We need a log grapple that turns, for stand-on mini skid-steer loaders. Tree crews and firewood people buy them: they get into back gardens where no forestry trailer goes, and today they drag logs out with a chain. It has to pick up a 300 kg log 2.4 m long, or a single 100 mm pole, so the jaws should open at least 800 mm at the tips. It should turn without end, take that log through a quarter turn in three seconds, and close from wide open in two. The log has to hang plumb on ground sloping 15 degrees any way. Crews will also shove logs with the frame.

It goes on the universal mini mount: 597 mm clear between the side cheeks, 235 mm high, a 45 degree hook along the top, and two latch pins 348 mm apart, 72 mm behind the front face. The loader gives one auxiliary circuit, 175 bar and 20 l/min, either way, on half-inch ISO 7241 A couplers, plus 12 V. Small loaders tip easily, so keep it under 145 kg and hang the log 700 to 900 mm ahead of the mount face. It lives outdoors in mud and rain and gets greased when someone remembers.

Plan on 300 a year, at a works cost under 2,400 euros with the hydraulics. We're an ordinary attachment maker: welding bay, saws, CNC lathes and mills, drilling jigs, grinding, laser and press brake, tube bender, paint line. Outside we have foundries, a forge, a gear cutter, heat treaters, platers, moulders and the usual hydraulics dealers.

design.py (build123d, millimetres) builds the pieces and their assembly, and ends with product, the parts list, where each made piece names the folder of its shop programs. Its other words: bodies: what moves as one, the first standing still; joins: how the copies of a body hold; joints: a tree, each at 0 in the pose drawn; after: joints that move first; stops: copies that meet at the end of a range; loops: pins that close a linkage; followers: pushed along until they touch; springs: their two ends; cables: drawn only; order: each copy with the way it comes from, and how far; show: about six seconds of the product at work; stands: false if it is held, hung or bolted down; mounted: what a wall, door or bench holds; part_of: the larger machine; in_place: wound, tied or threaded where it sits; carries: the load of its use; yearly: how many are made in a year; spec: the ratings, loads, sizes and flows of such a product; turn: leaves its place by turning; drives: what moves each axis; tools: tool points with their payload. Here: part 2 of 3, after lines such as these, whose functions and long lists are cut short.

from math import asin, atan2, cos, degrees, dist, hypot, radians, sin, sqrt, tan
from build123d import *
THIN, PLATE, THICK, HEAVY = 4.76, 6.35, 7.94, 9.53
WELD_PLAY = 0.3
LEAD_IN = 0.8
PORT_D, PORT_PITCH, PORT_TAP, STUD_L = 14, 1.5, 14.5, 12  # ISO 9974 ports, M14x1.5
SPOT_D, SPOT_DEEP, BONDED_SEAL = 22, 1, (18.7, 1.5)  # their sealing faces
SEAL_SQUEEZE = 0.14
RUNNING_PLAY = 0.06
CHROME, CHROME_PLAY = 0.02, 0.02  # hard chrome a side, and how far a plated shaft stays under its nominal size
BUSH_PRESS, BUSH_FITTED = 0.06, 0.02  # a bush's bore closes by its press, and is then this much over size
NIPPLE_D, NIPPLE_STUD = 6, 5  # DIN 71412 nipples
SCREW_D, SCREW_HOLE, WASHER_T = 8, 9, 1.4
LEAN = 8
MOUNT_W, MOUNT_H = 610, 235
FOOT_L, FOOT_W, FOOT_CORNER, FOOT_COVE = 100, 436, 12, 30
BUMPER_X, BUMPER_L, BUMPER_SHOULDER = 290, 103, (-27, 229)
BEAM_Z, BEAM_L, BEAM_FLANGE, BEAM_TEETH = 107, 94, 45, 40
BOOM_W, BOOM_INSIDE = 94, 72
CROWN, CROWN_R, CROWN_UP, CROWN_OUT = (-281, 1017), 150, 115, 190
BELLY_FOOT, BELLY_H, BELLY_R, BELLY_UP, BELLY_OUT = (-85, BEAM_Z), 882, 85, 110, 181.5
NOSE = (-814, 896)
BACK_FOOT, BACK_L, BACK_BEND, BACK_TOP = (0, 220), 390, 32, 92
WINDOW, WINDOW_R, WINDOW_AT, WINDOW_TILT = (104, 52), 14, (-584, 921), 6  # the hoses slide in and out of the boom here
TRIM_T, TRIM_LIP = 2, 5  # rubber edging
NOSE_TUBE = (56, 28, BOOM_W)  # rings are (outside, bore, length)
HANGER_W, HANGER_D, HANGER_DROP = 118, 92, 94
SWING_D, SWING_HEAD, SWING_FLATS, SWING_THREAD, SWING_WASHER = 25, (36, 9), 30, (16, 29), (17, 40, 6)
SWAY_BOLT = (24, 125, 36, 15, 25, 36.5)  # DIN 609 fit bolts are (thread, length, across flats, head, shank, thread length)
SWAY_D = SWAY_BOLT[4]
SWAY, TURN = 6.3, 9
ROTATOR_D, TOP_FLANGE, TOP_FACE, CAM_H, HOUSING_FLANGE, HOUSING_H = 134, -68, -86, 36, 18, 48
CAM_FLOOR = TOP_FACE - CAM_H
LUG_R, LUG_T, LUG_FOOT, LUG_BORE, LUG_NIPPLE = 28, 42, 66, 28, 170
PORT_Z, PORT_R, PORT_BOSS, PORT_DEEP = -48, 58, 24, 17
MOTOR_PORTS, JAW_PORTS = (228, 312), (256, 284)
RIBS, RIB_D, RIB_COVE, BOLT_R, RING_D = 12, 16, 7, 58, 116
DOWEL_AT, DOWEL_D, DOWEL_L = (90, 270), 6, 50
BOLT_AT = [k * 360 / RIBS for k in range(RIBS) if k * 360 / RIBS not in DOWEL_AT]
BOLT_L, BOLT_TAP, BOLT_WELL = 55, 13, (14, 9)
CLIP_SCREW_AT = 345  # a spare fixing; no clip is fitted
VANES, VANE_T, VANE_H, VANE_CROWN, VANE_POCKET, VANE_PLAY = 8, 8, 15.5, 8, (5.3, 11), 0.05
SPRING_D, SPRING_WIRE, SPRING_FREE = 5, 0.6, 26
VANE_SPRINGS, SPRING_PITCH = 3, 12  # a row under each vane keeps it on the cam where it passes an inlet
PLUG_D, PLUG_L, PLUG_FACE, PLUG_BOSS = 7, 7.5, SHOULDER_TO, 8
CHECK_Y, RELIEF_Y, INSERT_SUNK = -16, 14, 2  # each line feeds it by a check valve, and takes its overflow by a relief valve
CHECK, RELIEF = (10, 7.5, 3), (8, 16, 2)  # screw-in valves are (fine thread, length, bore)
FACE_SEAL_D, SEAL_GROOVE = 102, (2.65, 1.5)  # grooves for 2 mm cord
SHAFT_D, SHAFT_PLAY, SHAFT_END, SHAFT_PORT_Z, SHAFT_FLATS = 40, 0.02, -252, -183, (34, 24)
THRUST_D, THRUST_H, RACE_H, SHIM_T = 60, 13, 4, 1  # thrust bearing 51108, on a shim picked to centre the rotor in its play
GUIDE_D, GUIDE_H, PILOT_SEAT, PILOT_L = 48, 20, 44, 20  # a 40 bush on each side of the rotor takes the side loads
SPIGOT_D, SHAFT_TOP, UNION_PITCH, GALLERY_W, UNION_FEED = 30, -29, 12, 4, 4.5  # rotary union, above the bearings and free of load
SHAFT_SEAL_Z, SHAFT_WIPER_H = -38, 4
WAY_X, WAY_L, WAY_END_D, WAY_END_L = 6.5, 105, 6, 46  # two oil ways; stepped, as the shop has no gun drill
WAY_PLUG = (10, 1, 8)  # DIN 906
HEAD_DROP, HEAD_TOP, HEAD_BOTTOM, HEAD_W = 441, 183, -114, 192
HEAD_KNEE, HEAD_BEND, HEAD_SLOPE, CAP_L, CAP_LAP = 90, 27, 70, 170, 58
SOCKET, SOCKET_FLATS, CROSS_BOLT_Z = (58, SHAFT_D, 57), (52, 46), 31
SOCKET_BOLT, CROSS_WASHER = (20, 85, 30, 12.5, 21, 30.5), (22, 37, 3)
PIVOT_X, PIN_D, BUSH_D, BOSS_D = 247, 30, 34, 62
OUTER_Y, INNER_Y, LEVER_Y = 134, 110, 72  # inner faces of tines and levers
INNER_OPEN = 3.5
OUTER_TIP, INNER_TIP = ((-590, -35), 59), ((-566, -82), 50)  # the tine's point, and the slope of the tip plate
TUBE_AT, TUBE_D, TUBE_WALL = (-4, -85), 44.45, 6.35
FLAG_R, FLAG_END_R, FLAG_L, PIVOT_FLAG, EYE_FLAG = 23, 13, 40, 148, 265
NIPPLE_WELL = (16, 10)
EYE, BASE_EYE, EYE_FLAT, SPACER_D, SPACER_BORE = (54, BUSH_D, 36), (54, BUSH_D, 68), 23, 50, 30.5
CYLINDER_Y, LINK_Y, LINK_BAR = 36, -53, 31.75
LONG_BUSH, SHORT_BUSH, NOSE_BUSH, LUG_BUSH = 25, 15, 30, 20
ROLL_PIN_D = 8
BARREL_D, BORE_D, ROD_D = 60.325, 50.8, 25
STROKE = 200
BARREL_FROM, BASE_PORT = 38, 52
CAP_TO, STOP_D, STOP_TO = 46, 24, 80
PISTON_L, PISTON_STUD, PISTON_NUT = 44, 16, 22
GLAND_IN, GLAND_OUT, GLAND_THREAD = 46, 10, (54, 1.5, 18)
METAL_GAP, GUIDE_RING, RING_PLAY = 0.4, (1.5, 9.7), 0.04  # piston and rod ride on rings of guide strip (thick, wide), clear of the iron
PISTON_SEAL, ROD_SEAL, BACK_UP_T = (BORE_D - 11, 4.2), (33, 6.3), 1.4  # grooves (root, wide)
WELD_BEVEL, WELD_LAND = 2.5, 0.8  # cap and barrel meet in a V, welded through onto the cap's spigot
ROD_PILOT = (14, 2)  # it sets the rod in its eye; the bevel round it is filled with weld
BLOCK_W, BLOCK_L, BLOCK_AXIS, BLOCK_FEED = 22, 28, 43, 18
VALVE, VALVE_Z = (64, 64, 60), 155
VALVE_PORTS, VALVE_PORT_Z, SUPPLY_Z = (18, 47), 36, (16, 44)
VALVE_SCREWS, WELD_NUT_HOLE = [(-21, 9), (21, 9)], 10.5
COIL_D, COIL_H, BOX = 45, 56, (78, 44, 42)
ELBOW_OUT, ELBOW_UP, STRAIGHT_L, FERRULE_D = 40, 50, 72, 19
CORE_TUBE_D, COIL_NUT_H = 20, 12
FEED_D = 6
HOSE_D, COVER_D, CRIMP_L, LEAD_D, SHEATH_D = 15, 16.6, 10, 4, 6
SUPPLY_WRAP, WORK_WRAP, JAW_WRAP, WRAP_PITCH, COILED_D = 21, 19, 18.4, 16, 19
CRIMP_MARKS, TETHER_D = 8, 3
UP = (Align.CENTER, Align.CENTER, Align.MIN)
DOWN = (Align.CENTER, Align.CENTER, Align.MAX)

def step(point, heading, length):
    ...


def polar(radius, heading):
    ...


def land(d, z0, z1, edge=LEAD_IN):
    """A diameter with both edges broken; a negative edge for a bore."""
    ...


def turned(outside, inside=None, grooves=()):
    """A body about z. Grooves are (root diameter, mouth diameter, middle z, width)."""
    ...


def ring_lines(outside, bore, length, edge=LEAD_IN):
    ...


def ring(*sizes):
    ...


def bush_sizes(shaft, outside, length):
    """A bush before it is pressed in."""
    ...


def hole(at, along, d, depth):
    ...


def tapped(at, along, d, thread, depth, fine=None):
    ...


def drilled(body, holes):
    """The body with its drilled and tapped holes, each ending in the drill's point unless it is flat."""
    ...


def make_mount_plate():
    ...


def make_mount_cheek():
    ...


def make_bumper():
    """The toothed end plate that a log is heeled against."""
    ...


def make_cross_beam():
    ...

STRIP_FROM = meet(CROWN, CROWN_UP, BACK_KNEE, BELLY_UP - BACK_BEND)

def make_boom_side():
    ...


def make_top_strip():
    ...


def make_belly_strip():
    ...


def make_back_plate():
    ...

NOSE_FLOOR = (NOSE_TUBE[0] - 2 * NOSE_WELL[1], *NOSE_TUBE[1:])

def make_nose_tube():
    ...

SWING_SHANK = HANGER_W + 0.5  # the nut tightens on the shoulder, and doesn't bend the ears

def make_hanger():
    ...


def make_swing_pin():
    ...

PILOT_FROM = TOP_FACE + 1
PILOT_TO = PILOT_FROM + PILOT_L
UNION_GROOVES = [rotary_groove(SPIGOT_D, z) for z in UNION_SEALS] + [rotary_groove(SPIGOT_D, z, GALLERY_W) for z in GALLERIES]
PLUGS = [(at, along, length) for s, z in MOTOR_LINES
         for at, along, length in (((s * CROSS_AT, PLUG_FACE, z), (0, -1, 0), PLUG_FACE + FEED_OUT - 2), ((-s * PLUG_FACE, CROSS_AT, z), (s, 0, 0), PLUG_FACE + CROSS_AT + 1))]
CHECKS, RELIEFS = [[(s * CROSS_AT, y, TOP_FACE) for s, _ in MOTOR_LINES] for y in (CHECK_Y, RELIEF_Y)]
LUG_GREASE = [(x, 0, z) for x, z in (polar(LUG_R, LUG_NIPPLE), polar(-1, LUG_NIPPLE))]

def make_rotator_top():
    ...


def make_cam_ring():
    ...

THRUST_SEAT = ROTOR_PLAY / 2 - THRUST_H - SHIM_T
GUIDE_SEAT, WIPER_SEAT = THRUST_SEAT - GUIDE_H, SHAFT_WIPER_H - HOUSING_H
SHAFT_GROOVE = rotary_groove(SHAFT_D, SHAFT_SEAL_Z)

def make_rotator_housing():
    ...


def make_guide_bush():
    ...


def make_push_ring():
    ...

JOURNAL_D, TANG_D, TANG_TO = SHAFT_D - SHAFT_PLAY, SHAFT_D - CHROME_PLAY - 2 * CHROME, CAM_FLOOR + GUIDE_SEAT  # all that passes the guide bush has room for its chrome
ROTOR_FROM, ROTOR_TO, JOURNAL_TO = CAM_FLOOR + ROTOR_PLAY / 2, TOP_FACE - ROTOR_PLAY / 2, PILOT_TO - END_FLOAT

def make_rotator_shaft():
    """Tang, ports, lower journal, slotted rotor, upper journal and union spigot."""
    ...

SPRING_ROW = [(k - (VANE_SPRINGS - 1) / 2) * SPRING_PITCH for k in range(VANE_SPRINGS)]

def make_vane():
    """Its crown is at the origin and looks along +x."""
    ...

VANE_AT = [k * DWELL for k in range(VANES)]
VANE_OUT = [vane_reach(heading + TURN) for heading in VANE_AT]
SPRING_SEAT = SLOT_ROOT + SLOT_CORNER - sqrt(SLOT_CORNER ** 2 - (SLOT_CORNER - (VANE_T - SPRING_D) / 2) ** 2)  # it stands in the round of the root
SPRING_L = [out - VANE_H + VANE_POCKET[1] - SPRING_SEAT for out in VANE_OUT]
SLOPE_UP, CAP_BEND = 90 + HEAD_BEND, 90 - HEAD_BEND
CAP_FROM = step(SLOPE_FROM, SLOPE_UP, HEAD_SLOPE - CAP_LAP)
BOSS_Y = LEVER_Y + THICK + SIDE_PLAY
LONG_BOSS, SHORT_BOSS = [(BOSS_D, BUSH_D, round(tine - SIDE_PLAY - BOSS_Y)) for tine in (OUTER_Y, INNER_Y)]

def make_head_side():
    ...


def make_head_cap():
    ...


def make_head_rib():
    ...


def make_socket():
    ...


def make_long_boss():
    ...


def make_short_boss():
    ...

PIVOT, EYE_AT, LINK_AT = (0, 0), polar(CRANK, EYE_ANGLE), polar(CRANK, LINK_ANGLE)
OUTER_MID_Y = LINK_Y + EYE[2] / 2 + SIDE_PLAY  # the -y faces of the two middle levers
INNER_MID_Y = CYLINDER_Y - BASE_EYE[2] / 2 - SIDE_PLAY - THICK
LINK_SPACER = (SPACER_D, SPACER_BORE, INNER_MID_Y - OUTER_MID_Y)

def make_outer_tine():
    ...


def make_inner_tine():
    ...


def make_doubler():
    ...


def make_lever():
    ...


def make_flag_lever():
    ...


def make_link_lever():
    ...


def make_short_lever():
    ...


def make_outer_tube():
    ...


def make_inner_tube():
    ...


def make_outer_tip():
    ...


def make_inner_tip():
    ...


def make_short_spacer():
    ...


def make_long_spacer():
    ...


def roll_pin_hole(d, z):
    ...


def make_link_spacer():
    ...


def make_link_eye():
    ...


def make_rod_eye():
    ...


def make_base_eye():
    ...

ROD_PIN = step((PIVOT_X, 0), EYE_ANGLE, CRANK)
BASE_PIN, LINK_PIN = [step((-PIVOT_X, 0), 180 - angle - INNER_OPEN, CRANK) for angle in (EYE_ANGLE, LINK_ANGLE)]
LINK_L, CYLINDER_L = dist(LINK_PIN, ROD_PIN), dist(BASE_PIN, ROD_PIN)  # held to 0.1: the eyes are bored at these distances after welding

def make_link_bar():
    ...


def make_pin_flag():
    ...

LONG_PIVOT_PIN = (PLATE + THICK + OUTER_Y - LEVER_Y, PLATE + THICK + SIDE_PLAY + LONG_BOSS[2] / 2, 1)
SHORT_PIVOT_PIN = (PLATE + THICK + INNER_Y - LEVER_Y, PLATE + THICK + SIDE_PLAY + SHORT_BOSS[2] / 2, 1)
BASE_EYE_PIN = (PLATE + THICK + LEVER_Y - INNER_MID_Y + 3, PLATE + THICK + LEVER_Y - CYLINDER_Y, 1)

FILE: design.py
ROD_EYE_PIN = (PLATE + 2 * (THICK + LEVER_Y) + 3, PLATE + THICK + LEVER_Y + LINK_Y, 2)
LINK_PIN_L = LEVER_Y + INNER_MID_Y + 2 * THICK
TIMING_PIN = (LINK_PIN_L, THICK + LEVER_Y + LINK_Y, 1)  # greased through the tine's access hole while the jaws are open
LINK_PIN_HOLES = roll_pin_hole(PIN_D, LINK_PIN_L - THICK - LINK_SPACER[2] / 2)


def pin_line(length):
    return land(PIN_D - RUNNING_PLAY, 0, length, 1)


def grease_ways(length, outlet, ends):
    deep = NIPPLE_WELL[1]
    return [way for z, s in ((0, 1), (length, -1))[:ends]
            for way in (tapped((0, 0, z + s * deep), (0, 0, s), NIPPLE_D, NIPPLE_STUD + 2, outlet - deep + 3), hole((0, PIN_D / 2, z + s * outlet), (0, -1, 0), 4, PIN_D / 2))]


def greased_pin(length, outlet, ends):
    with BuildPart() as part:
        add(turned(pin_line(length)))
        with Locations(*[(0, 0, 0), (0, 0, length)][:ends]):
            Cylinder(NIPPLE_WELL[0] / 2, 2 * NIPPLE_WELL[1], mode=Mode.SUBTRACT)
    return drilled(part.part, grease_ways(length, outlet, ends))


def make_long_pivot_pin():
    return greased_pin(*LONG_PIVOT_PIN)


def make_short_pivot_pin():
    return greased_pin(*SHORT_PIVOT_PIN)


def make_base_eye_pin():
    return greased_pin(*BASE_EYE_PIN)


def make_rod_eye_pin():
    return greased_pin(*ROD_EYE_PIN)


def make_link_pin():
    return drilled(greased_pin(*TIMING_PIN), LINK_PIN_HOLES)


# ---------------------------------------------------------------- Cylinder, run right out

ROD_TIP = STOP_TO + STROKE
PISTON_AT = ROD_TIP + PISTON_NUT
GLAND_AT = PISTON_AT + PISTON_L
BARREL_TO = GLAND_AT + GLAND_IN
ROD_PORT = GLAND_AT + 5
GLAND_MINOR = GLAND_THREAD[0] - GLAND_THREAD[1]
SEAL_ROOT, CORD_GROOVE = BORE_D - 5, 4  # for 3 mm cord
WELD_ROOT = (BORE_D + 2 * WELD_LAND, BARREL_FROM)
CAP_LINE = [(44, EYE_FLAT), (60, EYE_FLAT + 8), (60, BARREL_FROM - WELD_BEVEL), WELD_ROOT, (BORE_D - WELD_PLAY, BARREL_FROM), *land(BORE_D - WELD_PLAY, 0, CAP_TO)[2:],
            (STOP_D, CAP_TO), *land(STOP_D, 0, STOP_TO)[2:]]
BARREL_OUTSIDE = [WELD_ROOT, (BARREL_D, BARREL_FROM + WELD_BEVEL), (BARREL_D, BARREL_TO)]
BARREL_INSIDE = [(BORE_D, BARREL_FROM), (BORE_D, BARREL_TO - 25), (GLAND_MINOR, BARREL_TO - 22), (GLAND_MINOR, BARREL_TO - GLAND_THREAD[2] - 1),
                 (GLAND_THREAD[0], BARREL_TO - GLAND_THREAD[2] - 1), (GLAND_THREAD[0], BARREL_TO)]
BARREL_HOLES = [hole((0, BARREL_D / 2, z), (0, -1, 0), FEED_D, 8) for z in (BASE_PORT, ROD_PORT)]
ROD_GROUND = ROD_D - CHROME_PLAY - 2 * CHROME  # plated, it is 25 f8 for its seals and guide rings
ROD_LINE = [*land(PISTON_STUD, ROD_TIP, 0, 1.2)[:2], (PISTON_STUD, PISTON_AT + 3), (PISTON_STUD - RUNNING_PLAY, PISTON_AT + 4), (PISTON_STUD - RUNNING_PLAY, GLAND_AT),
            (ROD_D - 1.6, GLAND_AT), (ROD_GROUND, GLAND_AT + 2)]
ROD_END = [*land(ROD_GROUND, 0, CYLINDER_L - EYE_FLAT, (ROD_GROUND + WELD_PLAY - ROD_PILOT[0]) / 2)[2:], (ROD_PILOT[0] - WELD_PLAY, CYLINDER_L - EYE_FLAT + ROD_PILOT[1])]
PISTON_D, GLAND_BORE = BORE_D - METAL_GAP, ROD_D + METAL_GAP
PISTON_LINES = (land(PISTON_D, 0, PISTON_L), land(PISTON_STUD, 0, PISTON_L, -0.5))
STUD_GROOVE = (PISTON_STUD + 3.2, PISTON_STUD, PISTON_L - 8, SEAL_GROOVE[0])
PISTON_GROOVES = [(PISTON_SEAL[0], BORE_D, PISTON_L / 2, PISTON_SEAL[1]), *[(BORE_D - 2 * GUIDE_RING[0], BORE_D, z, GUIDE_RING[1]) for z in (9, PISTON_L - 9)]]
GLAND_L, WIPER_D, WIPER_H = GLAND_IN + GLAND_OUT, 33, 5
GLAND_LINES = ([(42, 0), (42, 10), (BORE_D - 2, 10), (BORE_D - 0.1, 12), (BORE_D - 0.1, GLAND_IN - GLAND_THREAD[2]), (GLAND_THREAD[0], GLAND_IN - GLAND_THREAD[2] + 1.7),
                (GLAND_THREAD[0], GLAND_IN), (60, GLAND_IN), *land(60, 0, GLAND_L)[2:]],
               [*land(GLAND_BORE, 0, 0, -LEAD_IN)[:2], (GLAND_BORE, GLAND_L - WIPER_H), (WIPER_D, GLAND_L - WIPER_H), *land(WIPER_D, 0, GLAND_L, -0.5)[2:]])
GLAND_SEAL_Z = 17
GLAND_GROOVES = [(SEAL_ROOT, BORE_D, GLAND_SEAL_Z + BACK_UP_T / 2, CORD_GROOVE + BACK_UP_T), (GLAND_THREAD[0] - 2.4, GLAND_THREAD[0], GLAND_IN - 2, 4)]
ROD_GROOVES = [(ROD_SEAL[0], ROD_D, 42, ROD_SEAL[1]), *[(ROD_D + 2 * GUIDE_RING[0], ROD_D, z, GUIDE_RING[1]) for z in (9, 28)]]
GLAND_HOLES = [hole((x, 0, GLAND_L), (0, 0, -1), 5, 5) for x in (-23, 23)]  # for a pin spanner
BLOCK_HOLES = [hole((0, BARREL_D / 2 - 1, -BLOCK_FEED), (0, 1, 0), FEED_D, BLOCK_AXIS - BARREL_D / 2), tapped((0, BLOCK_AXIS, 0), (0, 0, -1), PORT_D, PORT_TAP, BLOCK_FEED + 2)]


def make_cylinder_cap():
    return turned(CAP_LINE)


def make_barrel():
    return drilled(turned(BARREL_OUTSIDE, BARREL_INSIDE), BARREL_HOLES)


def port_outline():
    with BuildSketch() as sketch:
        with Locations((0, BLOCK_AXIS / 2)):
            SlotCenterToCenter(BLOCK_AXIS, BLOCK_W, rotation=90)
        Circle(BARREL_D / 2, mode=Mode.SUBTRACT)
    return sketch.sketch


def make_port_block():
    with BuildPart() as part:
        extrude(port_outline(), BLOCK_L, dir=(0, 0, -1))
    return drilled(part.part, BLOCK_HOLES)


def make_piston_rod():
    return turned(ROD_LINE + ROD_END)


def make_piston():
    return turned(*PISTON_LINES, [*PISTON_GROOVES, STUD_GROOVE])


def make_gland():
    return drilled(turned(*GLAND_LINES, GLAND_GROOVES + ROD_GROOVES), GLAND_HOLES)


# ---------------------------------------------------------------- Bought parts

def stack(*steps, bore=0):
    """Rounds (diameter, from, to) and hexagons (across flats, from, to, 6) along z."""
    with BuildPart() as part:
        for size, z0, z1, *sides in steps:
            with BuildSketch(Plane.XY.offset(z0)):
                if sides:
                    RegularPolygon(size / 2, sides[0], major_radius=False)
                else:
                    Circle(size / 2)
                if bore:
                    Circle(bore / 2, mode=Mode.SUBTRACT)
            extrude(amount=z1 - z0)
    return part.part


def hexagon(across, height):
    with BuildPart() as part:
        add(stack((across, 0, height, 6)))
        add(turned(land(1.16 * across, 0, height, 0.09 * across)), mode=Mode.INTERSECT)
    return part.part


def make_bolt(d, length, across, head):
    with BuildPart() as part:
        add(hexagon(across, head))
        Cylinder(d / 2, length, align=DOWN)
    return part.part


def make_fit_bolt(d, length, across, head, shank, thread):
    with BuildPart() as part:
        add(make_bolt(d, length, across, head))
        add(turned(land(shank, thread - length, 0, (shank - d) / 2)[:2] + [(shank, 0)]))
    return part.part


def make_lock_nut(d, across, height, overall):
    with BuildPart() as part:
        add(hexagon(across, height))
        add(turned([(0.94 * across, height), (0.94 * across, overall - 2), (0.8 * across, overall)]))
        Cylinder(d / 2, overall, align=UP, mode=Mode.SUBTRACT)
    return part.part


def make_cap_screw(length):
    with BuildPart() as part:
        add(stack((SCREW_D, -length, 0), (13, 0, 8)))
        add(stack((6, 3.6, 8, 6)), mode=Mode.SUBTRACT)
    return part.part


def make_plug():
    return stack((PLUG_D + 0.06, -PLUG_L, 0))


def make_way_plug():
    with BuildPart() as part:
        Cylinder(WAY_PLUG[0] / 2, WAY_PLUG[2], align=DOWN)
        add(stack((5, -4, 0, 6)), mode=Mode.SUBTRACT)
    return part.part


def make_insert_valve(d, length, bore):
    return stack((d, 0, length), bore=bore)


def make_split_ring(root, face, width):
    """A guide or back-up ring, from its groove's root to the face that it bears on."""
    return stack((max(root, face), 0.1 - width / 2, width / 2 - 0.1), bore=min(root, face))


def make_seal(root, face, width):
    """Slipper and energiser as one ring, before they are squeezed between groove and running face."""
    over = abs(root - face) / 2 * SEAL_SQUEEZE / (1 - SEAL_SQUEEZE)
    return turned(*ring_lines(max(root, face) + over, min(root, face) - over, 0.8 * width, 0.2 * width)).moved(Pos(0, 0, -0.4 * width))


def make_u_cup():
    """Its lips look along -z, toward the oil."""
    (root, width), lip = ROD_SEAL, 1
    return turned([(root - 2 * lip, -width / 2), (root + 0.4, -width / 2), (root - 0.2, width / 2 - 0.6)],
                  [((root + ROD_D) / 2, 0), (ROD_D + 2 * lip, -width / 2), (ROD_D - 0.4, -width / 2), (ROD_D + 0.2, width / 2 - 0.6)])


def make_window_trim():
    with BuildPart() as part:
        with BuildSketch(Plane.XY.offset(-TRIM_T)):
            RectangleRounded(*[size + 2 * TRIM_LIP for size in WINDOW], WINDOW_R + TRIM_LIP)
            RectangleRounded(*[size - 2 * TRIM_T for size in WINDOW], WINDOW_R - TRIM_T, mode=Mode.SUBTRACT)
        extrude(amount=THIN + 2 * TRIM_T)
        fillet([edge for face in part.faces().filter_by(Plane.XY) for edge in face.inner_wires()[0].edges()], 1.5 * TRIM_T)
        with BuildSketch():
            Rectangle(*[2 * size for size in WINDOW])
            RectangleRounded(*WINDOW, WINDOW_R, mode=Mode.SUBTRACT)
        extrude(amount=THIN, mode=Mode.SUBTRACT)
    return part.part


def make_washer(bore, outside, t):
    return stack((outside, 0, t), bore=bore)


def make_bush(shaft, outside, length):
    return ring(*bush_sizes(shaft, outside, length))


def make_o_ring(bore, cord):
    with BuildPart() as part:
        Torus((bore + cord) / 2, cord / 2)
    return part.part


def make_nipple():
    with BuildPart() as part:
        add(stack((NIPPLE_D, -NIPPLE_STUD, 0), (7, 0, 3, 6)))
        add(turned([(4.5, 3), (4.5, 5.5), (6.5, 7), (6.5, 8), (4, 9.5)]))
    return part.part


def with_mouth(body, d, at):
    """The body with the bore that grips a hose or lead."""
    with BuildPart() as part:
        add(body)
        with Locations(at):
            Cylinder(d / 2, 2 * CRIMP_L, mode=Mode.SUBTRACT)
    return part.part


def ferrule(d, z0, z1):
    """A sleeve with the ridges that the crimping dies leave."""
    with BuildPart() as part:
        with BuildSketch(Plane.XY.offset(z0)):
            Circle(d / 2)
            with PolarLocations(d / 2, CRIMP_MARKS, 180 / CRIMP_MARKS):
                Rectangle(0.6, 1.2)
            Circle(FEED_D / 2, mode=Mode.SUBTRACT)
        extrude(amount=z1 - z0)
    return part.part


def make_straight_end():
    seal_d, seal_t = BONDED_SEAL
    with BuildPart() as part:
        add(stack((PORT_D, seal_t - STUD_L, 0), (seal_d, 0, seal_t), (19, seal_t, 8, 6), (14, 8, 12), (19, 12, 30, 6), (11, 30, 38), bore=FEED_D))
        add(ferrule(FERRULE_D, 38, STRAIGHT_L))
    return with_mouth(part.part, COVER_D, Plane.XY.offset(STRAIGHT_L))


def make_elbow_end():
    """Stud, swivel nut and swept tube along z; the ferrule looks along +x."""
    with BuildPart() as part:
        add(stack((PORT_D, -STUD_L, 0), (18.8, 0, 1.5), (19, 1.5, 7, 6), (14, 7, 9), (19, 9, 24, 6), bore=FEED_D))
        with BuildLine(Plane.XZ):
            FilletPolyline((0, 24), (0, ELBOW_OUT), (20, ELBOW_OUT), radius=14)
        with BuildSketch(Plane.XY.offset(24)):
            Circle(5.5)
            Circle(FEED_D / 2, mode=Mode.SUBTRACT)
        sweep()
        with Locations(Plane((0, 0, ELBOW_OUT), z_dir=(1, 0, 0))):
            add(ferrule(FERRULE_D, 20, ELBOW_UP))
    return with_mouth(part.part, COVER_D, Plane((ELBOW_UP, 0, ELBOW_OUT), z_dir=(1, 0, 0)))


VALVE_MOUTHS = [((s * VALVE[0] / 2, y, VALVE_PORT_Z), (s, 0, 0)) for s in (-1, 1) for y in VALVE_PORTS] + [((0, VALVE[1], z), (0, 1, 0)) for z in SUPPLY_Z]


def make_valve_block():
    with BuildPart() as part:
        Box(*VALVE, align=(Align.CENTER, Align.MIN, Align.MIN))
        chamfer(part.edges().filter_by(Axis.Z), 2)
        with Locations((0, VALVE[1] / 2, VALVE[2])):
            Cylinder(CORE_TUBE_D / 2, COIL_H + COIL_NUT_H, align=UP)
        with Locations(*[Plane(at, z_dir=out) for at, out in VALVE_MOUTHS]):
            Cylinder(PORT_D / 2, PORT_TAP, align=DOWN, mode=Mode.SUBTRACT)
        with BuildSketch(Plane.XZ), Locations(*VALVE_SCREWS):
            Circle(SCREW_HOLE / 2)
        extrude(amount=-VALVE[1], mode=Mode.SUBTRACT)
    return part.part


def make_coil_nut():
    return make_lock_nut(CORE_TUBE_D, 27, COIL_NUT_H - 3, COIL_NUT_H)


GLAND_REACH = BOX[0] / 2 + 22


def make_valve_coil():
    """The coil lies toward -y; its terminal box, toward +y, has a screwed lid and a gland at each end."""
    with BuildPart() as part:
        Box(*BOX, align=(Align.CENTER, Align.MIN, Align.CENTER))
        fillet(part.edges().filter_by(Axis.Y), 5)
        with BuildSketch(Plane.XZ.offset(10 - BOX[1])):
            RectangleRounded(BOX[0] + 3, BOX[2] + 3, 6)
        extrude(amount=-3)
        with BuildSketch(Plane.XZ.offset(-BOX[1])), GridLocations(BOX[0] - 12, BOX[2] - 12, 2, 2):
            Circle(3)
        extrude(amount=-2)
        with BuildSketch(Plane.XZ.offset(-BOX[1])), GridLocations(0, 9, 1, 4):  # the lid's ribs
            SlotOverall(BOX[0] - 26, 3)
        extrude(amount=-2)
        with BuildSketch(Plane.XZ.offset(16 - BOX[1])), GridLocations(BOX[0] - 22, BOX[2], 2, 2):  # its catches
            Rectangle(8, 5)
        extrude(amount=-13)
        with Locations(*[Plane((0, BOX[1] / 2, 0), z_dir=(s, 0, 0)) for s in (-1, 1)]):
            add(stack((19, BOX[0] / 2, BOX[0] / 2 + 4, 6), (14, BOX[0] / 2, GLAND_REACH), (18, BOX[0] / 2 + 7, GLAND_REACH - 3, 6)))
        with Locations((0, 2 - COIL_D / 2, -COIL_H / 2)):
            add(ring(COIL_D, CORE_TUBE_D + 0.2, COIL_H))
    return with_mouth(part.part, SHEATH_D - 0.6, Plane((GLAND_REACH, BOX[1] / 2, 0), z_dir=(1, 0, 0)))


MALE_L, FEMALE_L, DUST_CAP = 112, 122, (34, 28, 30)
NECK_D = 26
TETHER_R = (NECK_D + TETHER_D) / 2
MALE_NOSE, MALE_GROOVE, MALE_CAP = 20.5, (17, 96, 101), (26, 19, 6)
COUPLER_TAIL = [(FERRULE_D + 2, 0, 32), (13, 32, 36), (22, 36, 50, 6), (18, 50, 55), (27, 55, 75, 6)]


def make_male_coupler():
    return with_mouth(stack(*COUPLER_TAIL, (NECK_D, 75, 88), (MALE_NOSE, 88, MALE_GROOVE[1]), MALE_GROOVE, (MALE_NOSE, MALE_GROOVE[2], MALE_L)), COVER_D, Plane.XY)


def make_female_coupler():
    return with_mouth(stack(*COUPLER_TAIL, (NECK_D, 75, 84), (34, 84, 100), (DUST_CAP[1] + 1, 100, FEMALE_L)), COVER_D, Plane.XY)


def make_dust_cap():
    outside, bore, height = DUST_CAP
    return turned([(outside, -20), (outside, height - 24), (outside - 8, height - 20)], [(bore, -20), (bore, 0), (0, 0), (0, height - 20)])


def make_male_dust_cap():
    """It is 0.5 tight on the nose, and its bead snaps into the ball groove."""
    (outside, deep, crown), (root, far, near), bore = MALE_CAP, MALE_GROOVE, MALE_NOSE - 0.5
    bead = [(bore + 1, -deep), (root + 1, far - MALE_L + 1), (root + 1, near - MALE_L - 1.5), (bore, near - MALE_L)]
    return turned([(outside, -deep), (outside, crown - 4), (outside - 6, crown - 2), (8, crown - 2), (6, crown)], [*bead, (bore, 0), (0, 0), (0, crown)])


def make_thumb_switch():
    return stack((10, -8, 0), (20, -40, -8), (12, -44, -40))


def make_power_plug():
    with BuildPart() as part:
        Box(16, 10, 28, align=DOWN)
        chamfer(part.edges().filter_by(Axis.Z).group_by(Axis.Y)[-1], 3)
    return part.part


# ---------------------------------------------------------------- Places

def place(origin, z_dir, x_dir=None):
    return Plane(origin, x_dir=x_dir, z_dir=z_dir).location


def point(frame, *xyz):
    return list((frame * Pos(*xyz)).position)


def way(frame, *xyz):
    return list(((frame * Pos(*xyz)).position - frame.position).normalized())


def strip(start, heading):
    """A blank that runs from a point in y and z along a heading, with its thickness to the left."""
    return Pos(0, *start) * Rot(heading, 0, 0)


def between(start, end, y):
    """In the head: z from one pin to the other, y up."""
    return HEAD * place((start[0], y, start[1]), (end[0] - start[0], 0, end[1] - start[1]), (0, 1, 0))


MOUNT = Pos(0, 0, BUMPER_L * sin(radians(LEAN))) * Rot(LEAN, 0, 0)
PROFILE = MOUNT * Plane.YZ.location
VALVE_SEAT = MOUNT * strip(BACK_FOOT, BELLY_UP - 90) * Pos(0, 0, VALVE_Z)
COIL = VALVE_SEAT * Pos(0, VALVE[1] / 2, VALVE[2])
TERMINALS = COIL * Pos(0, COIL_D / 2 - 2, COIL_H / 2)
NOSE_SEAT = PROFILE * Pos(*NOSE, -BOOM_W / 2) * Rot(0, 0, 62)
HANGER = Pos(*point(MOUNT, 0, *NOSE))
SWING_AXIS = HANGER * Plane.YZ.location
SWAY_AXIS = HANGER * Pos(0, 0, -HANGER_DROP) * Plane.XZ.location
ROTATOR = HANGER * Pos(0, 0, -HANGER_DROP) * Rot(0, -SWAY, 0)
SHAFT = ROTATOR * Rot(0, 0, TURN)
HEAD = SHAFT * Pos(0, 0, -HEAD_DROP)
CROSS_BOLT = HEAD * Pos(0, 0, HEAD_TOP + CROSS_BOLT_Z) * Plane.YZ.location
OUTER = HEAD * place((PIVOT_X, 0, 0), (0, -1, 0), (1, 0, 0))
INNER = HEAD * place((-PIVOT_X, 0, 0), (0, 1, 0), (-1, 0, 0)) * Rot(0, 0, INNER_OPEN)
LINK, CYLINDER = between(LINK_PIN, ROD_PIN, LINK_Y), between(BASE_PIN, ROD_PIN, CYLINDER_Y)
FLIP = Rot(180, 0, 0)
TIPS = [jaw * place((*at, 0), (*polar(1, 90 - slope), 0), (0, 0, -1)) for jaw, (at, slope) in ((OUTER, OUTER_TIP), (INNER, INNER_TIP))]
SLOTS = [SHAFT * Pos(0, 0, ROTOR_FROM) * Rot(0, 0, heading) for heading in VANE_AT]
SPRINGS = [[slot * place((SPRING_SEAT, 0, CAM_H / 2 + z), (1, 0, 0)) for z in SPRING_ROW] for slot in SLOTS]
BOOM_SIDES = [PROFILE * Pos(0, 0, x) for x in (-BOOM_INSIDE / 2 - THIN, BOOM_INSIDE / 2)]
LINK_PIN_SEAT = INNER * Pos(*LINK_AT, -LEVER_Y - THICK)
PLUG_SEATS = [ROTATOR * place(at, along) * FLIP for at, along, _ in PLUGS]


def eye_at(frame, z, width):
    """An eye across a link or cylinder; the one at z = 0 has its flat toward +z."""
    s = -1 if z else 1
    return frame * place((s * width / 2, 0, z), (-s, 0, 0), (0, 0, s))


def pin_at(jaw, centre, heading, face):
    """A pin whose flag lies on the plate face at that z of the jaw."""
    return jaw * Pos(*centre, face) * Rot(0, 0, heading) * (FLIP if face > 0 else Location()) * Pos(0, 0, -PLATE)


def nipple_on(frame, outside, bore, length):
    return frame * place((0, outside / 2, length / 2), (0, 1, 0))


LINK_EYES = [eye_at(LINK, z, EYE[2]) for z in (0, LINK_L)]
ROD_EYE_SEAT, BASE_EYE_SEAT = eye_at(CYLINDER, CYLINDER_L, EYE[2]), eye_at(CYLINDER, 0, BASE_EYE[2])
LONG_BOSSES, SHORT_BOSSES = [[HEAD * place((x, s * BOSS_Y, 0), (0, s, 0)) for s in (-1, 1)] for x in (PIVOT_X, -PIVOT_X)]
PINS = [*[pin_at(OUTER, PIVOT, PIVOT_FLAG, s * (OUTER_Y + THICK)) for s in (-1, 1)], pin_at(OUTER, EYE_AT, EYE_FLAG, LEVER_Y + THICK),
        *[pin_at(INNER, PIVOT, PIVOT_FLAG, s * (INNER_Y + THICK)) for s in (-1, 1)], pin_at(INNER, EYE_AT, EYE_FLAG, LEVER_Y + THICK)]
NIPPLES = [*[pin * Pos(0, 0, NIPPLE_WELL[1]) * FLIP for pin in PINS], PINS[2] * Pos(0, 0, ROD_EYE_PIN[0] - NIPPLE_WELL[1]), nipple_on(ROD_EYE_SEAT, *EYE), nipple_on(BASE_EYE_SEAT, *BASE_EYE),
           LINK_PIN_SEAT * Pos(0, 0, NIPPLE_WELL[1]) * FLIP, ROTATOR * place(*LUG_GREASE) * FLIP]
PORT_BLOCKS = [CYLINDER * Pos(0, 0, BASE_PORT + BLOCK_FEED), CYLINDER * Pos(0, 0, ROD_PORT - BLOCK_FEED) * Rot(0, 180, 0)]
STRAIGHTS = [*[SHAFT * place((s * SHAFT_FLATS[0] / 2, 0, SHAFT_PORT_Z), (s, 0, 0), (0, 1, 0)) for s in (1, -1)], *[block * Pos(0, BLOCK_AXIS, 0) for block in PORT_BLOCKS]]
ELBOW_SPLAY = (-14, -24, 24, 14)
ELBOWS = [*[ROTATOR * place((*polar(PORT_R, heading), PORT_Z), (*polar(1, heading), 0), (0, 0, 1)) * Rot(0, 0, -splay) for heading, splay in zip(sorted(MOTOR_PORTS + JAW_PORTS), ELBOW_SPLAY)],
          *[VALVE_SEAT * place(at, out, (0, 0, 1) if out[0] else (1, 0, 0)) for at, out in VALVE_MOUTHS]]
MOTOR_ELBOWS, PLAIN_ELBOWS = ELBOWS[0:4:3], ELBOWS[1:3] + ELBOWS[4:]
FEMALE_COUPLER, MALE_COUPLER, LOOSE_CAP = Pos(-120, -776, 448) * FLIP, Pos(-168, -809, 425) * FLIP, Pos(-172, -780, 192)
SWITCH = VALVE_SEAT * place((0, 47, 160), (0, 1, 0))  # tucked in between the hoses
POWER_PLUG = VALVE_SEAT * place((-22, 66, 120), (-1, 0, 0), (0, 1, 0))
WORLD = Location()
X, Y, Z, NX, NY, NZ = (1, 0, 0), (0, 1, 0), (0, 0, 1), (-1, 0, 0), (0, -1, 0), (0, 0, -1)
GLANDS = [TERMINALS * place((0, BOX[1] / 2, 0), side) * Pos(0, 0, GLAND_REACH) for side in (X, NX)]


# ---------------------------------------------------------------- Hoses and leads

def run(start, end, *spots):
    """A centre line that leaves one frame along its z, and enters the other against its z."""
    return Edge.make_spline([start.position, *map(Vector, spots), end.position], [Vector(way(start, *Z)), Vector(way(end, *NZ))], scale=False)


def within(frame, *spots):
    return [point(frame, *spot) for spot in spots]


def work_hose(valve_elbow, rotator_elbow, side, upper, *outside):
    """Up from the valve, through the back plate's slot, inside the boom, out of a side window and down to the rotator."""
    lane = UPPER_LANE if upper else LOWER_LANE
    window = ((BOOM_INSIDE + THIN) / 2, *step(WINDOW_AT, 90 + WINDOW_TILT, WINDOW[1] / (4.2 if upper else -4.2)))
    return run(FERRULES[valve_elbow], FERRULES[rotator_elbow], *within(MOUNT, *[(side * x, y, z) for x, y, z in (*lane, window)]), *outside)


FERRULES = [at * place((ELBOW_UP, 0, ELBOW_OUT), X) for at in ELBOWS]
TAILS = [at * Pos(0, 0, STRAIGHT_L) for at in STRAIGHTS]
# Inside the boom each hose lies in a bight, which can pay out 120 through the window; full swing and sway together draw 50.
UPPER_LANE = [(52, -49, 545), (22, -83, 612), (12, -124, 637), (12, -180, 655), (12, -226, 700), (12, -233, 775), (12, -231, 865), (12, -276, 947), (12, -366, 982), (12, -450, 972), (14, -525, 950)]
LOWER_LANE = [(52, -70, 535), (30, -92, 593), (18, -126, 613), (13, -190, 634), (12, -247, 691), (12, -256, 775), (12, -253, 860), (12, -291, 930), (12, -367, 960), (12, -446, 950), (14, -521, 927)]
LEFT_LOWER = [(-72, -800, 805), (-92, -870, 778), (-96, -952, 748)]
LEFT_UPPER = [(-74, -805, 829), (-102, -885, 810), (-94, -985, 770)]
RIGHT_UPPER = [(87, -810, 843), (96, -910, 828), (66, -1000, 776)]
RIGHT_LOWER = [(74, -794, 821), (92, -880, 807), (88, -968, 770)]
SHUT_LOOP = [(160, -12, 238), (188, -28, 172), (140, -24, 112), (40, -6, 84), (-70, 6, 64)]
OPEN_LOOP = [(-162, 16, 238), (-196, 42, 166), (-160, 48, 88)]
MALE_DRAPE = [(131, -84, 454), (145, -182, 482), (136, -302, 527), (122, -425, 580), (106, -535, 660), (90, -612, 765), (79, -642, 865), (45, -683, 915), (-43, -743, 895), (-86, -766, 835), (-132, -790, 690), (-162, -805, 540)]
FEMALE_DRAPE = [(133, -109, 482), (120, -206, 499), (112, -310, 519), (101, -415, 582), (89, -510, 670), (80, -584, 775), (76, -614, 876), (45, -655, 926), (-43, -716, 905), (-79, -736, 845), (-104, -754, 690), (-117, -770, 570)]
LEAD_DRAPE = [(100, 82, 112), (95, 88, 162), (58, 92, 192), (9, 94, 208), (-49, 89, 177), (-101, 73, 124), (-121, 71, 66), (-96, 91, 49), (-62, 106, 89), (-34, 88, 142)]
BATTERY_LOOP = [(-83, -40, 512), (-72, 32, 522), (-77, 60, 566), (-89, 40, 594), (-86, -2, 586), (-70, -63, 544)]
WORK_LINES = [work_hose(4, 0, -1, False, *LEFT_LOWER), work_hose(5, 1, -1, True, *LEFT_UPPER), work_hose(7, 2, 1, True, *RIGHT_UPPER), work_hose(6, 3, 1, False, *RIGHT_LOWER)]
JAW_LINES = [run(TAILS[0], TAILS[2], *within(HEAD, *SHUT_LOOP)), run(TAILS[1], TAILS[3], *within(HEAD, *OPEN_LOOP))]
# The supply hoses are stowed over the boom, and their tails hang free.
SUPPLY_LINES = [run(FERRULES[8], MALE_COUPLER * FLIP, *MALE_DRAPE), run(FERRULES[9], FEMALE_COUPLER * FLIP, *FEMALE_DRAPE)]
TAIL_L = (410, 390)
LEAD_LINE = run(GLANDS[0], SWITCH, *within(VALVE_SEAT, *LEAD_DRAPE))
BATTERY_LINE = run(GLANDS[1], POWER_PLUG, *BATTERY_LOOP)
HOSES = [*[(line, WORK_WRAP, [("boom", 0, line.length - 95), ("rotator", line.length - end, line.length)]) for line, end in zip(WORK_LINES, (0, 60, 60, 0))],
         *[(line, JAW_WRAP, [("head", 0, head), ("barrel", line.length - barrel, line.length)]) for line, (head, barrel) in zip(JAW_LINES, ((205, 110), (170, 0)))],
         *[(line, SUPPLY_WRAP, [("boom", 0, line.length - tail - 12), (body, line.length - tail + 12, line.length)]) for line, tail, body in zip(SUPPLY_LINES, TAIL_L, ("male tail", "female tail"))]]
WRAPS = [(line, d, start, end) for line, d, spans in HOSES for _, start, end in spans if end > start]

def ribs(start, end, pitch, rib):
    """Stations (length along, diameter); rib is one pitch, (share of it, diameter)."""
    count = round((end - start) / pitch)
    return [(start + (k + share) * (end - start) / count, d) for k in range(count) for share, d in rib] + [(end, rib[0][1])]


def sheath(line, bore, stations):
    """A hollow loft along a line, which runs on straight past its ends."""
    planes, across, length = [], None, line.length
    for s, _ in stations:
        share = min(max(s / length, 0), 1)
        along = line % share
        planes.append(Plane(line @ share + along * (s - share * length), x_dir=across and across - along * across.dot(along), z_dir=along))
        across = planes[-1].x_dir
    outside = [Wire.make_circle(d / 2, plane) for plane, (_, d) in zip(planes, stations)]
    inside = [Wire.make_circle(bore / 2, plane) for plane, (_, d) in zip(planes, stations) if d == stations[0][1]]
    ends = [Face(outside[k], [inside[k]]) for k in (0, -1)]
    return Solid(Shell([*Shell.make_loft(outside, ruled=True).faces(), *Shell.make_loft(inside, ruled=True).faces(), *ends]))


def make_wrap(line, d, start, end):
    """A hose's cover with its spiral guard; one end is crimped in a ferrule."""
    guard = ribs(start, end, WRAP_PITCH, [(0, COVER_D), (0.1, d), (0.9, d)])
    return sheath(line, HOSE_D + 0.4, [*guard, (end + CRIMP_L, COVER_D)] if start else [(-CRIMP_L, COVER_D), *guard])


def make_coiled_lead():
    plain = [(k * CRIMP_L, SHEATH_D) for k in range(-1, 4)]
    return sheath(LEAD_LINE, LEAD_D + 0.4, plain + ribs(4 * CRIMP_L, LEAD_LINE.length - 4 * CRIMP_L, SHEATH_D, [(0, SHEATH_D), (0.25, COILED_D), (0.75, COILED_D)]))


if __name__ == "__main__":
    cheek, bumper, boom_side, head_side, head_rib = make_mount_cheek(), make_bumper(), make_boom_side(), make_head_side(), make_head_rib()
    outer_tine, inner_tine, doubler, lever, flag, vane = make_outer_tine(), make_inner_tine(), make_doubler(), make_lever(), make_pin_flag(), make_vane()
    long_boss, short_boss, link_eye, port_block = make_long_boss(), make_short_boss(), make_link_eye(), make_port_block()
    long_pin, short_pin, nipple, elbow, straight = make_long_pivot_pin(), make_short_pivot_pin(), make_nipple(), make_elbow_end(), make_straight_end()
    long_bush, short_bush, nose_bush = make_bush(PIN_D, BUSH_D, LONG_BUSH), make_bush(PIN_D, BUSH_D, SHORT_BUSH), make_bush(SWING_D, NOSE_TUBE[1], NOSE_BUSH)
    nut, washer, keeper, keeper_washer = make_lock_nut(16, 24, 14.8, 19.6), make_washer(*CROSS_WASHER), make_bolt(SCREW_D, 16, 13, 5.3), make_washer(8.2, 18, WASHER_T)
    case_screw, valve_screw, plug, trim = make_cap_screw(BOLT_L), make_cap_screw(80), make_plug(), make_window_trim()
    assembly = Compound(children=[
        MOUNT * Pos(0, FOOT_L, 0) * Rot(0, 0, 180) * make_mount_plate(),  # Mount plate-1
        *[PROFILE * Pos(0, 0, x) * cheek for x in (-MOUNT_W / 2, MOUNT_W / 2 - PLATE)],  # Mount cheek
        *[PROFILE * Pos(0, 0, x) * bumper for x in (-BUMPER_X - THICK, BUMPER_X)],  # Bumper
        MOUNT * Pos(0, 0, BEAM_Z - THIN) * Rot(0, 0, 180) * make_cross_beam(),  # Cross beam-1
        *[at * boom_side for at in BOOM_SIDES],  # Boom side
        *[at * Pos(*WINDOW_AT) * Rot(0, 0, WINDOW_TILT) * trim for at in BOOM_SIDES],  # Window trim
        MOUNT * strip(STRIP_FROM, CROWN_UP) * make_top_strip(),  # Top strip-1
        MOUNT * strip(step(BELLY_FOOT, BELLY_UP - 90, THIN), BELLY_UP) * make_belly_strip(),  # Belly strip-1
        MOUNT * strip(BACK_FOOT, BELLY_UP) * make_back_plate(),  # Back plate-1
        NOSE_SEAT * make_nose_tube(),  # Nose tube-1
        *[NOSE_SEAT * Pos(0, 0, z) * nose_bush for z in (0, BOOM_W - NOSE_BUSH)],  # Nose bush
        nipple_on(NOSE_SEAT, *NOSE_FLOOR) * nipple,  # Nose nipple-1
        VALVE_SEAT * make_valve_block(),  # Valve block-1
        TERMINALS * make_valve_coil(),  # Valve coil-1
        COIL * Pos(0, 0, COIL_H) * make_coil_nut(),  # Coil nut-1
        *[VALVE_SEAT * place((x, VALVE[1] + WASHER_T, z), Y) * valve_screw for x, z in VALVE_SCREWS],  # Valve screw
        *[VALVE_SEAT * place((x, VALVE[1], z), Y) * keeper_washer for x, z in VALVE_SCREWS],  # Valve washer
        *[VALVE_SEAT * place((x, -PLATE, z), NY) * stack((14, 0, 6.5, 6), bore=SCREW_D) for x, z in VALVE_SCREWS],  # Weld nut
        SWITCH * make_thumb_switch(),  # Thumb switch-1
        POWER_PLUG * make_power_plug(),  # Power plug-1
        FEMALE_COUPLER * make_female_coupler(),  # Female coupler-1
        MALE_COUPLER * make_male_coupler(),  # Male coupler-1
        FEMALE_COUPLER * Pos(0, 0, FEMALE_L) * make_dust_cap(),  # Dust cap-1
        LOOSE_CAP * make_male_dust_cap(),  # Male dust cap-1
        WORLD * make_wrap(*WRAPS[0]),  # Motor hose wrap left-1
        WORLD * make_wrap(*WRAPS[1]),  # Grip hose wrap left-1
        WORLD * make_wrap(*WRAPS[2]),  # Grip end wrap left-1
        WORLD * make_wrap(*WRAPS[3]),  # Grip hose wrap right-1
        WORLD * make_wrap(*WRAPS[4]),  # Grip end wrap right-1
        WORLD * make_wrap(*WRAPS[5]),  # Motor hose wrap right-1
        WORLD * make_wrap(*WRAPS[6]),  # Shut hose wrap-1
        WORLD * make_wrap(*WRAPS[7]),  # Barrel hose wrap-1
        WORLD * make_wrap(*WRAPS[8]),  # Open hose wrap-1
        WORLD * make_wrap(*WRAPS[9]),  # Male hose wrap-1
        WORLD * make_wrap(*WRAPS[10]),  # Male tail wrap-1
        WORLD * make_wrap(*WRAPS[11]),  # Female hose wrap-1
        WORLD * make_wrap(*WRAPS[12]),  # Female tail wrap-1
        WORLD * make_coiled_lead(),  # Coiled lead-1
        *[at * elbow for at in MOTOR_ELBOWS],  # Restrictor elbow
        *[at * elbow for at in PLAIN_ELBOWS],  # Elbow end
        *[at * straight for at in STRAIGHTS],  # Straight end
        HANGER * make_hanger(),  # Hanger-1
        SWING_AXIS * Pos(0, 0, HANGER_W / 2) * make_swing_pin(),  # Swing pin-1
        SWING_AXIS * FLIP * Pos(0, 0, SWING_SHANK - HANGER_W / 2) * make_washer(*SWING_WASHER),  # Washer-1
        *[at * nut for at in (SWING_AXIS * FLIP * Pos(0, 0, SWING_SHANK - HANGER_W / 2 + SWING_WASHER[2]), CYLINDER * Pos(0, 0, PISTON_AT) * FLIP)],  # Lock nut
        SWAY_AXIS * Pos(0, 0, HANGER_D / 2) * make_fit_bolt(*SWAY_BOLT),  # Sway bolt-1
        SWAY_AXIS * FLIP * Pos(0, 0, HANGER_D / 2) * make_lock_nut(SWAY_BOLT[0], 36, 21.5, 28.7),  # Sway nut-1
        ROTATOR * make_rotator_top(),  # Rotator top-1
        *[SWAY_AXIS * Pos(0, 0, z) * make_bush(SWAY_D + 2 * BUSH_FITTED, LUG_BORE, LUG_BUSH) for z in (-LUG_T / 2, LUG_T / 2 - LUG_BUSH)],  # Lug bush
        ROTATOR * Pos(0, 0, PILOT_FROM) * make_bush(SHAFT_D, PILOT_SEAT, PILOT_L),  # Pilot bush-1
        ROTATOR * Pos(0, 0, PILOT_TO) * make_push_ring(),  # Push ring-1
        *[ROTATOR * Pos(0, 0, z) * make_seal(root, SPIGOT_D, width) for root, _, z, width in UNION_GROOVES[:3]],  # Union seal
        *[at * plug for at in PLUG_SEATS],  # Gallery plug
        *[ROTATOR * Pos(at) * Pos(0, 0, INSERT_SUNK) * make_insert_valve(*CHECK) for at in CHECKS],  # Check valve
        *[ROTATOR * Pos(at) * Pos(0, 0, INSERT_SUNK) * make_insert_valve(*RELIEF) for at in RELIEFS],  # Relief valve
        ROTATOR * Pos(*polar(BOLT_R, CLIP_SCREW_AT), TOP_FLANGE) * make_cap_screw(10),  # Clip screw-1
        ROTATOR * Pos(0, 0, CAM_FLOOR) * make_cam_ring(),  # Cam ring-1
        *[ROTATOR * Pos(0, 0, z) * make_o_ring(FACE_SEAL_D - 2, 2) for z in (CAM_FLOOR + SEAL_GROOVE[1] / 2, TOP_FACE - SEAL_GROOVE[1] / 2)],  # Face seal
        *[ROTATOR * Pos(*polar(BOLT_R, heading), CAM_FLOOR + (CAM_H - DOWEL_L) / 2) * turned(land(DOWEL_D, 0, DOWEL_L, 0.6)) for heading in DOWEL_AT],  # Dowel
        ROTATOR * Pos(0, 0, CAM_FLOOR) * make_rotator_housing(),  # Rotator housing-1
        *[ROTATOR * Pos(*polar(BOLT_R, heading), CAM_FLOOR - HOUSING_FLANGE + BOLT_WELL[1]) * FLIP * case_screw for heading in BOLT_AT],  # Case screw
        ROTATOR * Pos(0, 0, CAM_FLOOR - HOUSING_H) * make_washer(SHAFT_D - 0.4, GUIDE_D, SHAFT_WIPER_H),  # Shaft wiper-1
        ROTATOR * Pos(0, 0, CAM_FLOOR + SHAFT_SEAL_Z) * make_seal(SHAFT_GROOVE[0], JOURNAL_D, SHAFT_GROOVE[3]),  # Shaft seal-1
        ROTATOR * Pos(0, 0, CAM_FLOOR + GUIDE_SEAT) * make_guide_bush(),  # Guide bush-1
        ROTATOR * Pos(0, 0, CAM_FLOOR + THRUST_SEAT) * make_washer(GUIDE_D + 0.2, THRUST_D - 0.2, SHIM_T),  # Bearing shim-1
        ROTATOR * Pos(0, 0, ROTOR_FROM - THRUST_H) * make_washer(SHAFT_D + 2, THRUST_D, THRUST_H - RACE_H),  # Thrust race-1
        SHAFT * Pos(0, 0, ROTOR_FROM - RACE_H) * make_washer(SHAFT_D, THRUST_D - 0.4, RACE_H),  # Thrust washer-1
        SHAFT * make_rotator_shaft(),  # Rotator shaft-1
        *[SHAFT * Pos(x, 0, SHAFT_TOP) * make_way_plug() for x in (WAY_X, -WAY_X)],  # Way screw
        *[slot * Pos(out, 0, 0) * vane for slot, out in zip(SLOTS, VANE_OUT)],  # Vane
        *[at * make_washer(SPRING_D - 2 * SPRING_WIRE, SPRING_D, SPRING_L[0]) for row in SPRINGS[0::4] for at in row],  # Vane spring A
        *[at * make_washer(SPRING_D - 2 * SPRING_WIRE, SPRING_D, SPRING_L[1]) for row in SPRINGS[1::4] for at in row],  # Vane spring B
        *[at * make_washer(SPRING_D - 2 * SPRING_WIRE, SPRING_D, SPRING_L[2]) for row in SPRINGS[2::4] for at in row],  # Vane spring C
        *[at * make_washer(SPRING_D - 2 * SPRING_WIRE, SPRING_D, SPRING_L[3]) for row in SPRINGS[3::4] for at in row],  # Vane spring D
        CROSS_BOLT * Pos(0, 0, SOCKET_FLATS[0] / 2 + CROSS_WASHER[2]) * make_fit_bolt(*SOCKET_BOLT),  # Cross bolt-1
        *[at * Pos(0, 0, SOCKET_FLATS[0] / 2) * washer for at in (CROSS_BOLT, CROSS_BOLT * FLIP)],  # Cross washer
        CROSS_BOLT * FLIP * Pos(0, 0, SOCKET_FLATS[0] / 2 + CROSS_WASHER[2]) * make_lock_nut(SOCKET_BOLT[0], 30, 18, 24),  # Cross nut-1
        HEAD * Pos(0, 0, HEAD_TOP) * make_socket(),  # Socket-1
        HEAD * strip(CAP_FROM, SLOPE_UP) * make_head_cap(),  # Head cap-1
        *[HEAD * Plane.YZ.offset(x).location * head_rib for x in (-CAP_L / 2, CAP_L / 2 - THICK)],  # Head rib
        *[HEAD * Rot(0, 0, turn) * strip((HEAD_W / 2, 0), 90) * head_side for turn in (180, 0)],  # Head side
        *[at * long_boss for at in LONG_BOSSES],  # Long boss
        *[at * short_boss for at in SHORT_BOSSES],  # Short boss
        *[at * Pos(0, 0, z) * long_bush for at in LONG_BOSSES for z in (0, LONG_BOSS[2] - LONG_BUSH)],  # Long bush
        *[at * Pos(0, 0, (SHORT_BOSS[2] - LONG_BUSH) / 2) * long_bush for at in SHORT_BOSSES],  # Long bush
        *[BASE_EYE_SEAT * Pos(0, 0, z) * long_bush for z in (0, BASE_EYE[2] - LONG_BUSH)],  # Long bush
        OUTER * Pos(*TUBE_AT) * make_outer_tube(),  # Outer tube-1
        *[OUTER * Pos(0, 0, z) * outer_tine for z in (-OUTER_Y - THICK, OUTER_Y)],  # Outer tine
        *[OUTER * Pos(0, 0, z) * doubler for z in (-OUTER_Y - THICK - THIN, OUTER_Y + THICK)],  # Doubler
        TIPS[0] * make_outer_tip(),  # Outer tip-1
        *[OUTER * Pos(0, 0, z) * lever for z in (-LEVER_Y - THICK, -OUTER_MID_Y - THICK)],  # Lever
        *[jaw * Pos(0, 0, LEVER_Y) * make_flag_lever() for jaw in (OUTER, INNER)],  # Flag lever
        OUTER * Pos(*EYE_AT, -LEVER_Y) * make_short_spacer(),  # Short spacer-1
        OUTER * Pos(*EYE_AT, -OUTER_MID_Y - THICK) * FLIP * make_long_spacer(),  # Long spacer-1
        INNER * Pos(*TUBE_AT) * make_inner_tube(),  # Inner tube-1
        *[INNER * Pos(0, 0, z) * inner_tine for z in (-INNER_Y - THICK, INNER_Y)],  # Inner tine
        TIPS[1] * make_inner_tip(),  # Inner tip-1
        INNER * Pos(0, 0, INNER_MID_Y) * make_link_lever(),  # Link lever-1
        INNER * Pos(0, 0, -LEVER_Y - THICK) * make_short_lever(),  # Short lever-1
        INNER * Pos(*LINK_AT, OUTER_MID_Y) * make_link_spacer(),  # Link spacer-1
        LINK_PIN_SEAT * make_link_pin(),  # Link pin-1
        INNER * Pos(*LINK_AT, OUTER_MID_Y + LINK_SPACER[2] / 2) * Rot(90, 0, 0) * Pos(0, 0, -SPACER_D / 2) * ring(ROLL_PIN_D, 5, SPACER_D, 0.5),  # Roll pin-1
        *[at * long_pin for at in PINS[0:2]],  # Long pivot pin
        PINS[2] * make_rod_eye_pin(),  # Rod eye pin-1
        *[at * short_pin for at in PINS[3:5]],  # Short pivot pin
        PINS[5] * make_base_eye_pin(),  # Base eye pin-1
        *[at * flag for at in PINS],  # Pin flag
        *[at * FLIP * Pos(FLAG_L, 0, 0) * keeper_washer for at in PINS],  # Keeper washer
        *[at * FLIP * Pos(FLAG_L, 0, WASHER_T) * keeper for at in PINS],  # Keeper screw
        *[at * nipple for at in NIPPLES],  # Nipple
        LINK * Pos(0, 0, EYE_FLAT) * make_link_bar(),  # Link bar-1
        *[at * link_eye for at in LINK_EYES],  # Link eye
        *[at * Pos(0, 0, z) * short_bush for at in (*LINK_EYES, ROD_EYE_SEAT) for z in (0, EYE[2] - SHORT_BUSH)],  # Short bush
        BASE_EYE_SEAT * make_base_eye(),  # Base eye-1
        CYLINDER * make_cylinder_cap(),  # Cylinder cap-1
        CYLINDER * make_barrel(),  # Barrel-1
        *[at * port_block for at in PORT_BLOCKS],  # Port block
        CYLINDER * Pos(0, 0, GLAND_AT) * make_gland(),  # Gland-1
        CYLINDER * Pos(0, 0, GLAND_AT + GLAND_SEAL_Z) * make_o_ring(45, 3),  # Bore seal-1
        CYLINDER * Pos(0, 0, GLAND_AT + GLAND_SEAL_Z + (CORD_GROOVE + BACK_UP_T) / 2) * make_split_ring(SEAL_ROOT, BORE_D, BACK_UP_T),  # Back-up ring-1
        CYLINDER * Pos(0, 0, GLAND_AT + ROD_GROOVES[0][2]) * make_u_cup(),  # Rod seal-1
        *[CYLINDER * Pos(0, 0, GLAND_AT + z) * make_split_ring(root, ROD_D + RING_PLAY, width) for root, _, z, width in ROD_GROOVES[1:]],  # Rod guide ring
        CYLINDER * Pos(0, 0, GLAND_AT + GLAND_L - WIPER_H) * make_washer(ROD_D - 0.4, WIPER_D, WIPER_H),  # Wiper-1
        CYLINDER * make_piston_rod(),  # Piston rod-1
        ROD_EYE_SEAT * make_rod_eye(),  # Rod eye-1
        CYLINDER * Pos(0, 0, PISTON_AT) * make_piston(),  # Piston-1
        CYLINDER * Pos(0, 0, PISTON_AT + PISTON_L / 2) * make_seal(PISTON_SEAL[0], BORE_D, PISTON_SEAL[1]),  # Piston seal-1
        *[CYLINDER * Pos(0, 0, PISTON_AT + z) * make_split_ring(root, BORE_D - RING_PLAY, width) for root, _, z, width in PISTON_GROOVES[1:]],  # Piston guide ring
        CYLINDER * Pos(0, 0, PISTON_AT + STUD_GROOVE[2]) * make_o_ring(15.5, 2),  # Stud seal-1
    ])


# ---------------------------------------------------------------- Product

BLACK, RED, ZINC = "#26282c paint", "#a8141e paint", "zinc steel"
S355, CAST_STEEL, IRON, C45, ALLOY, BRONZE = "structural steel S355", "cast steel", "ductile iron", "steel C45", "alloy steel 42CrMo4", "phosphor bronze"
CASE_STEEL, TOOL_STEEL = "case-hardening steel 16MnCr5", "tool steel O1"
BAR, PAYLOAD = 175, 300
THRUST_BEARING = "thrust ball bearing 51108, 40x60x13"
PIN_NAMES = ["Long pivot pin-1", "Long pivot pin-2", "Rod eye pin-1", "Short pivot pin-1", "Short pivot pin-2", "Base eye pin-1"]
SPRING_NAMES = [[f"Vane spring {'ABCD'[k % 4]}-{k // 4 * VANE_SPRINGS + n + 1}" for n in range(VANE_SPRINGS)] for k in range(VANES)]


def copies(name, *numbers):
    return [f"{name}-{n}" for n in numbers]


def first(*names):
    return [f"{name}-1" for name in names]


def pairs(*names):
    return [copy for name in names for copy in copies(name, 1, 2)]


def male(d, pitch, z0, z1):
    return [{"male": True, "d": d, "pitch": pitch, "from": [0, 0, z0], "to": [0, 0, z1]}]


def female(holes):
    return [{"male": False, "d": h["tap"], "pitch": h["pitch"], "from": h["at"], "to": tuple(Vector(h["at"]) + Vector(h["along"]) * h["tap_depth"])} for h in holes]


def made(material, finish, *names):
    return {name: {"folder": name.lower().replace(" ", "_"), "material": material, "finish": finish} for name in names}


def bought(name, material, finish, grams, **more):
    return {"bought": name, "material": material, "finish": finish, "grams": grams, **more}


def bush(size, grams):
    return bought(f"bronze plain bush {size}", BRONZE, "bronze", grams)


def fit_bolt(sizes, pitch, grams):
    d, length, *_, shank, thread = sizes
    return bought(f"hexagon fit bolt M{d}x{length}, shank {shank}, 10.9, DIN 609", "steel", "blackened steel", grams, threads=male(d, pitch, thread - length, -length))


def welds(piece, *others):
    return [[piece, other, "weld"] for other in others]  # MIG fillets, and groove welds at the cylinder's cap and rod eye; the beads aren't drawn


def pressed(piece, *others):
    return [[other, piece, "press"] for other in others]
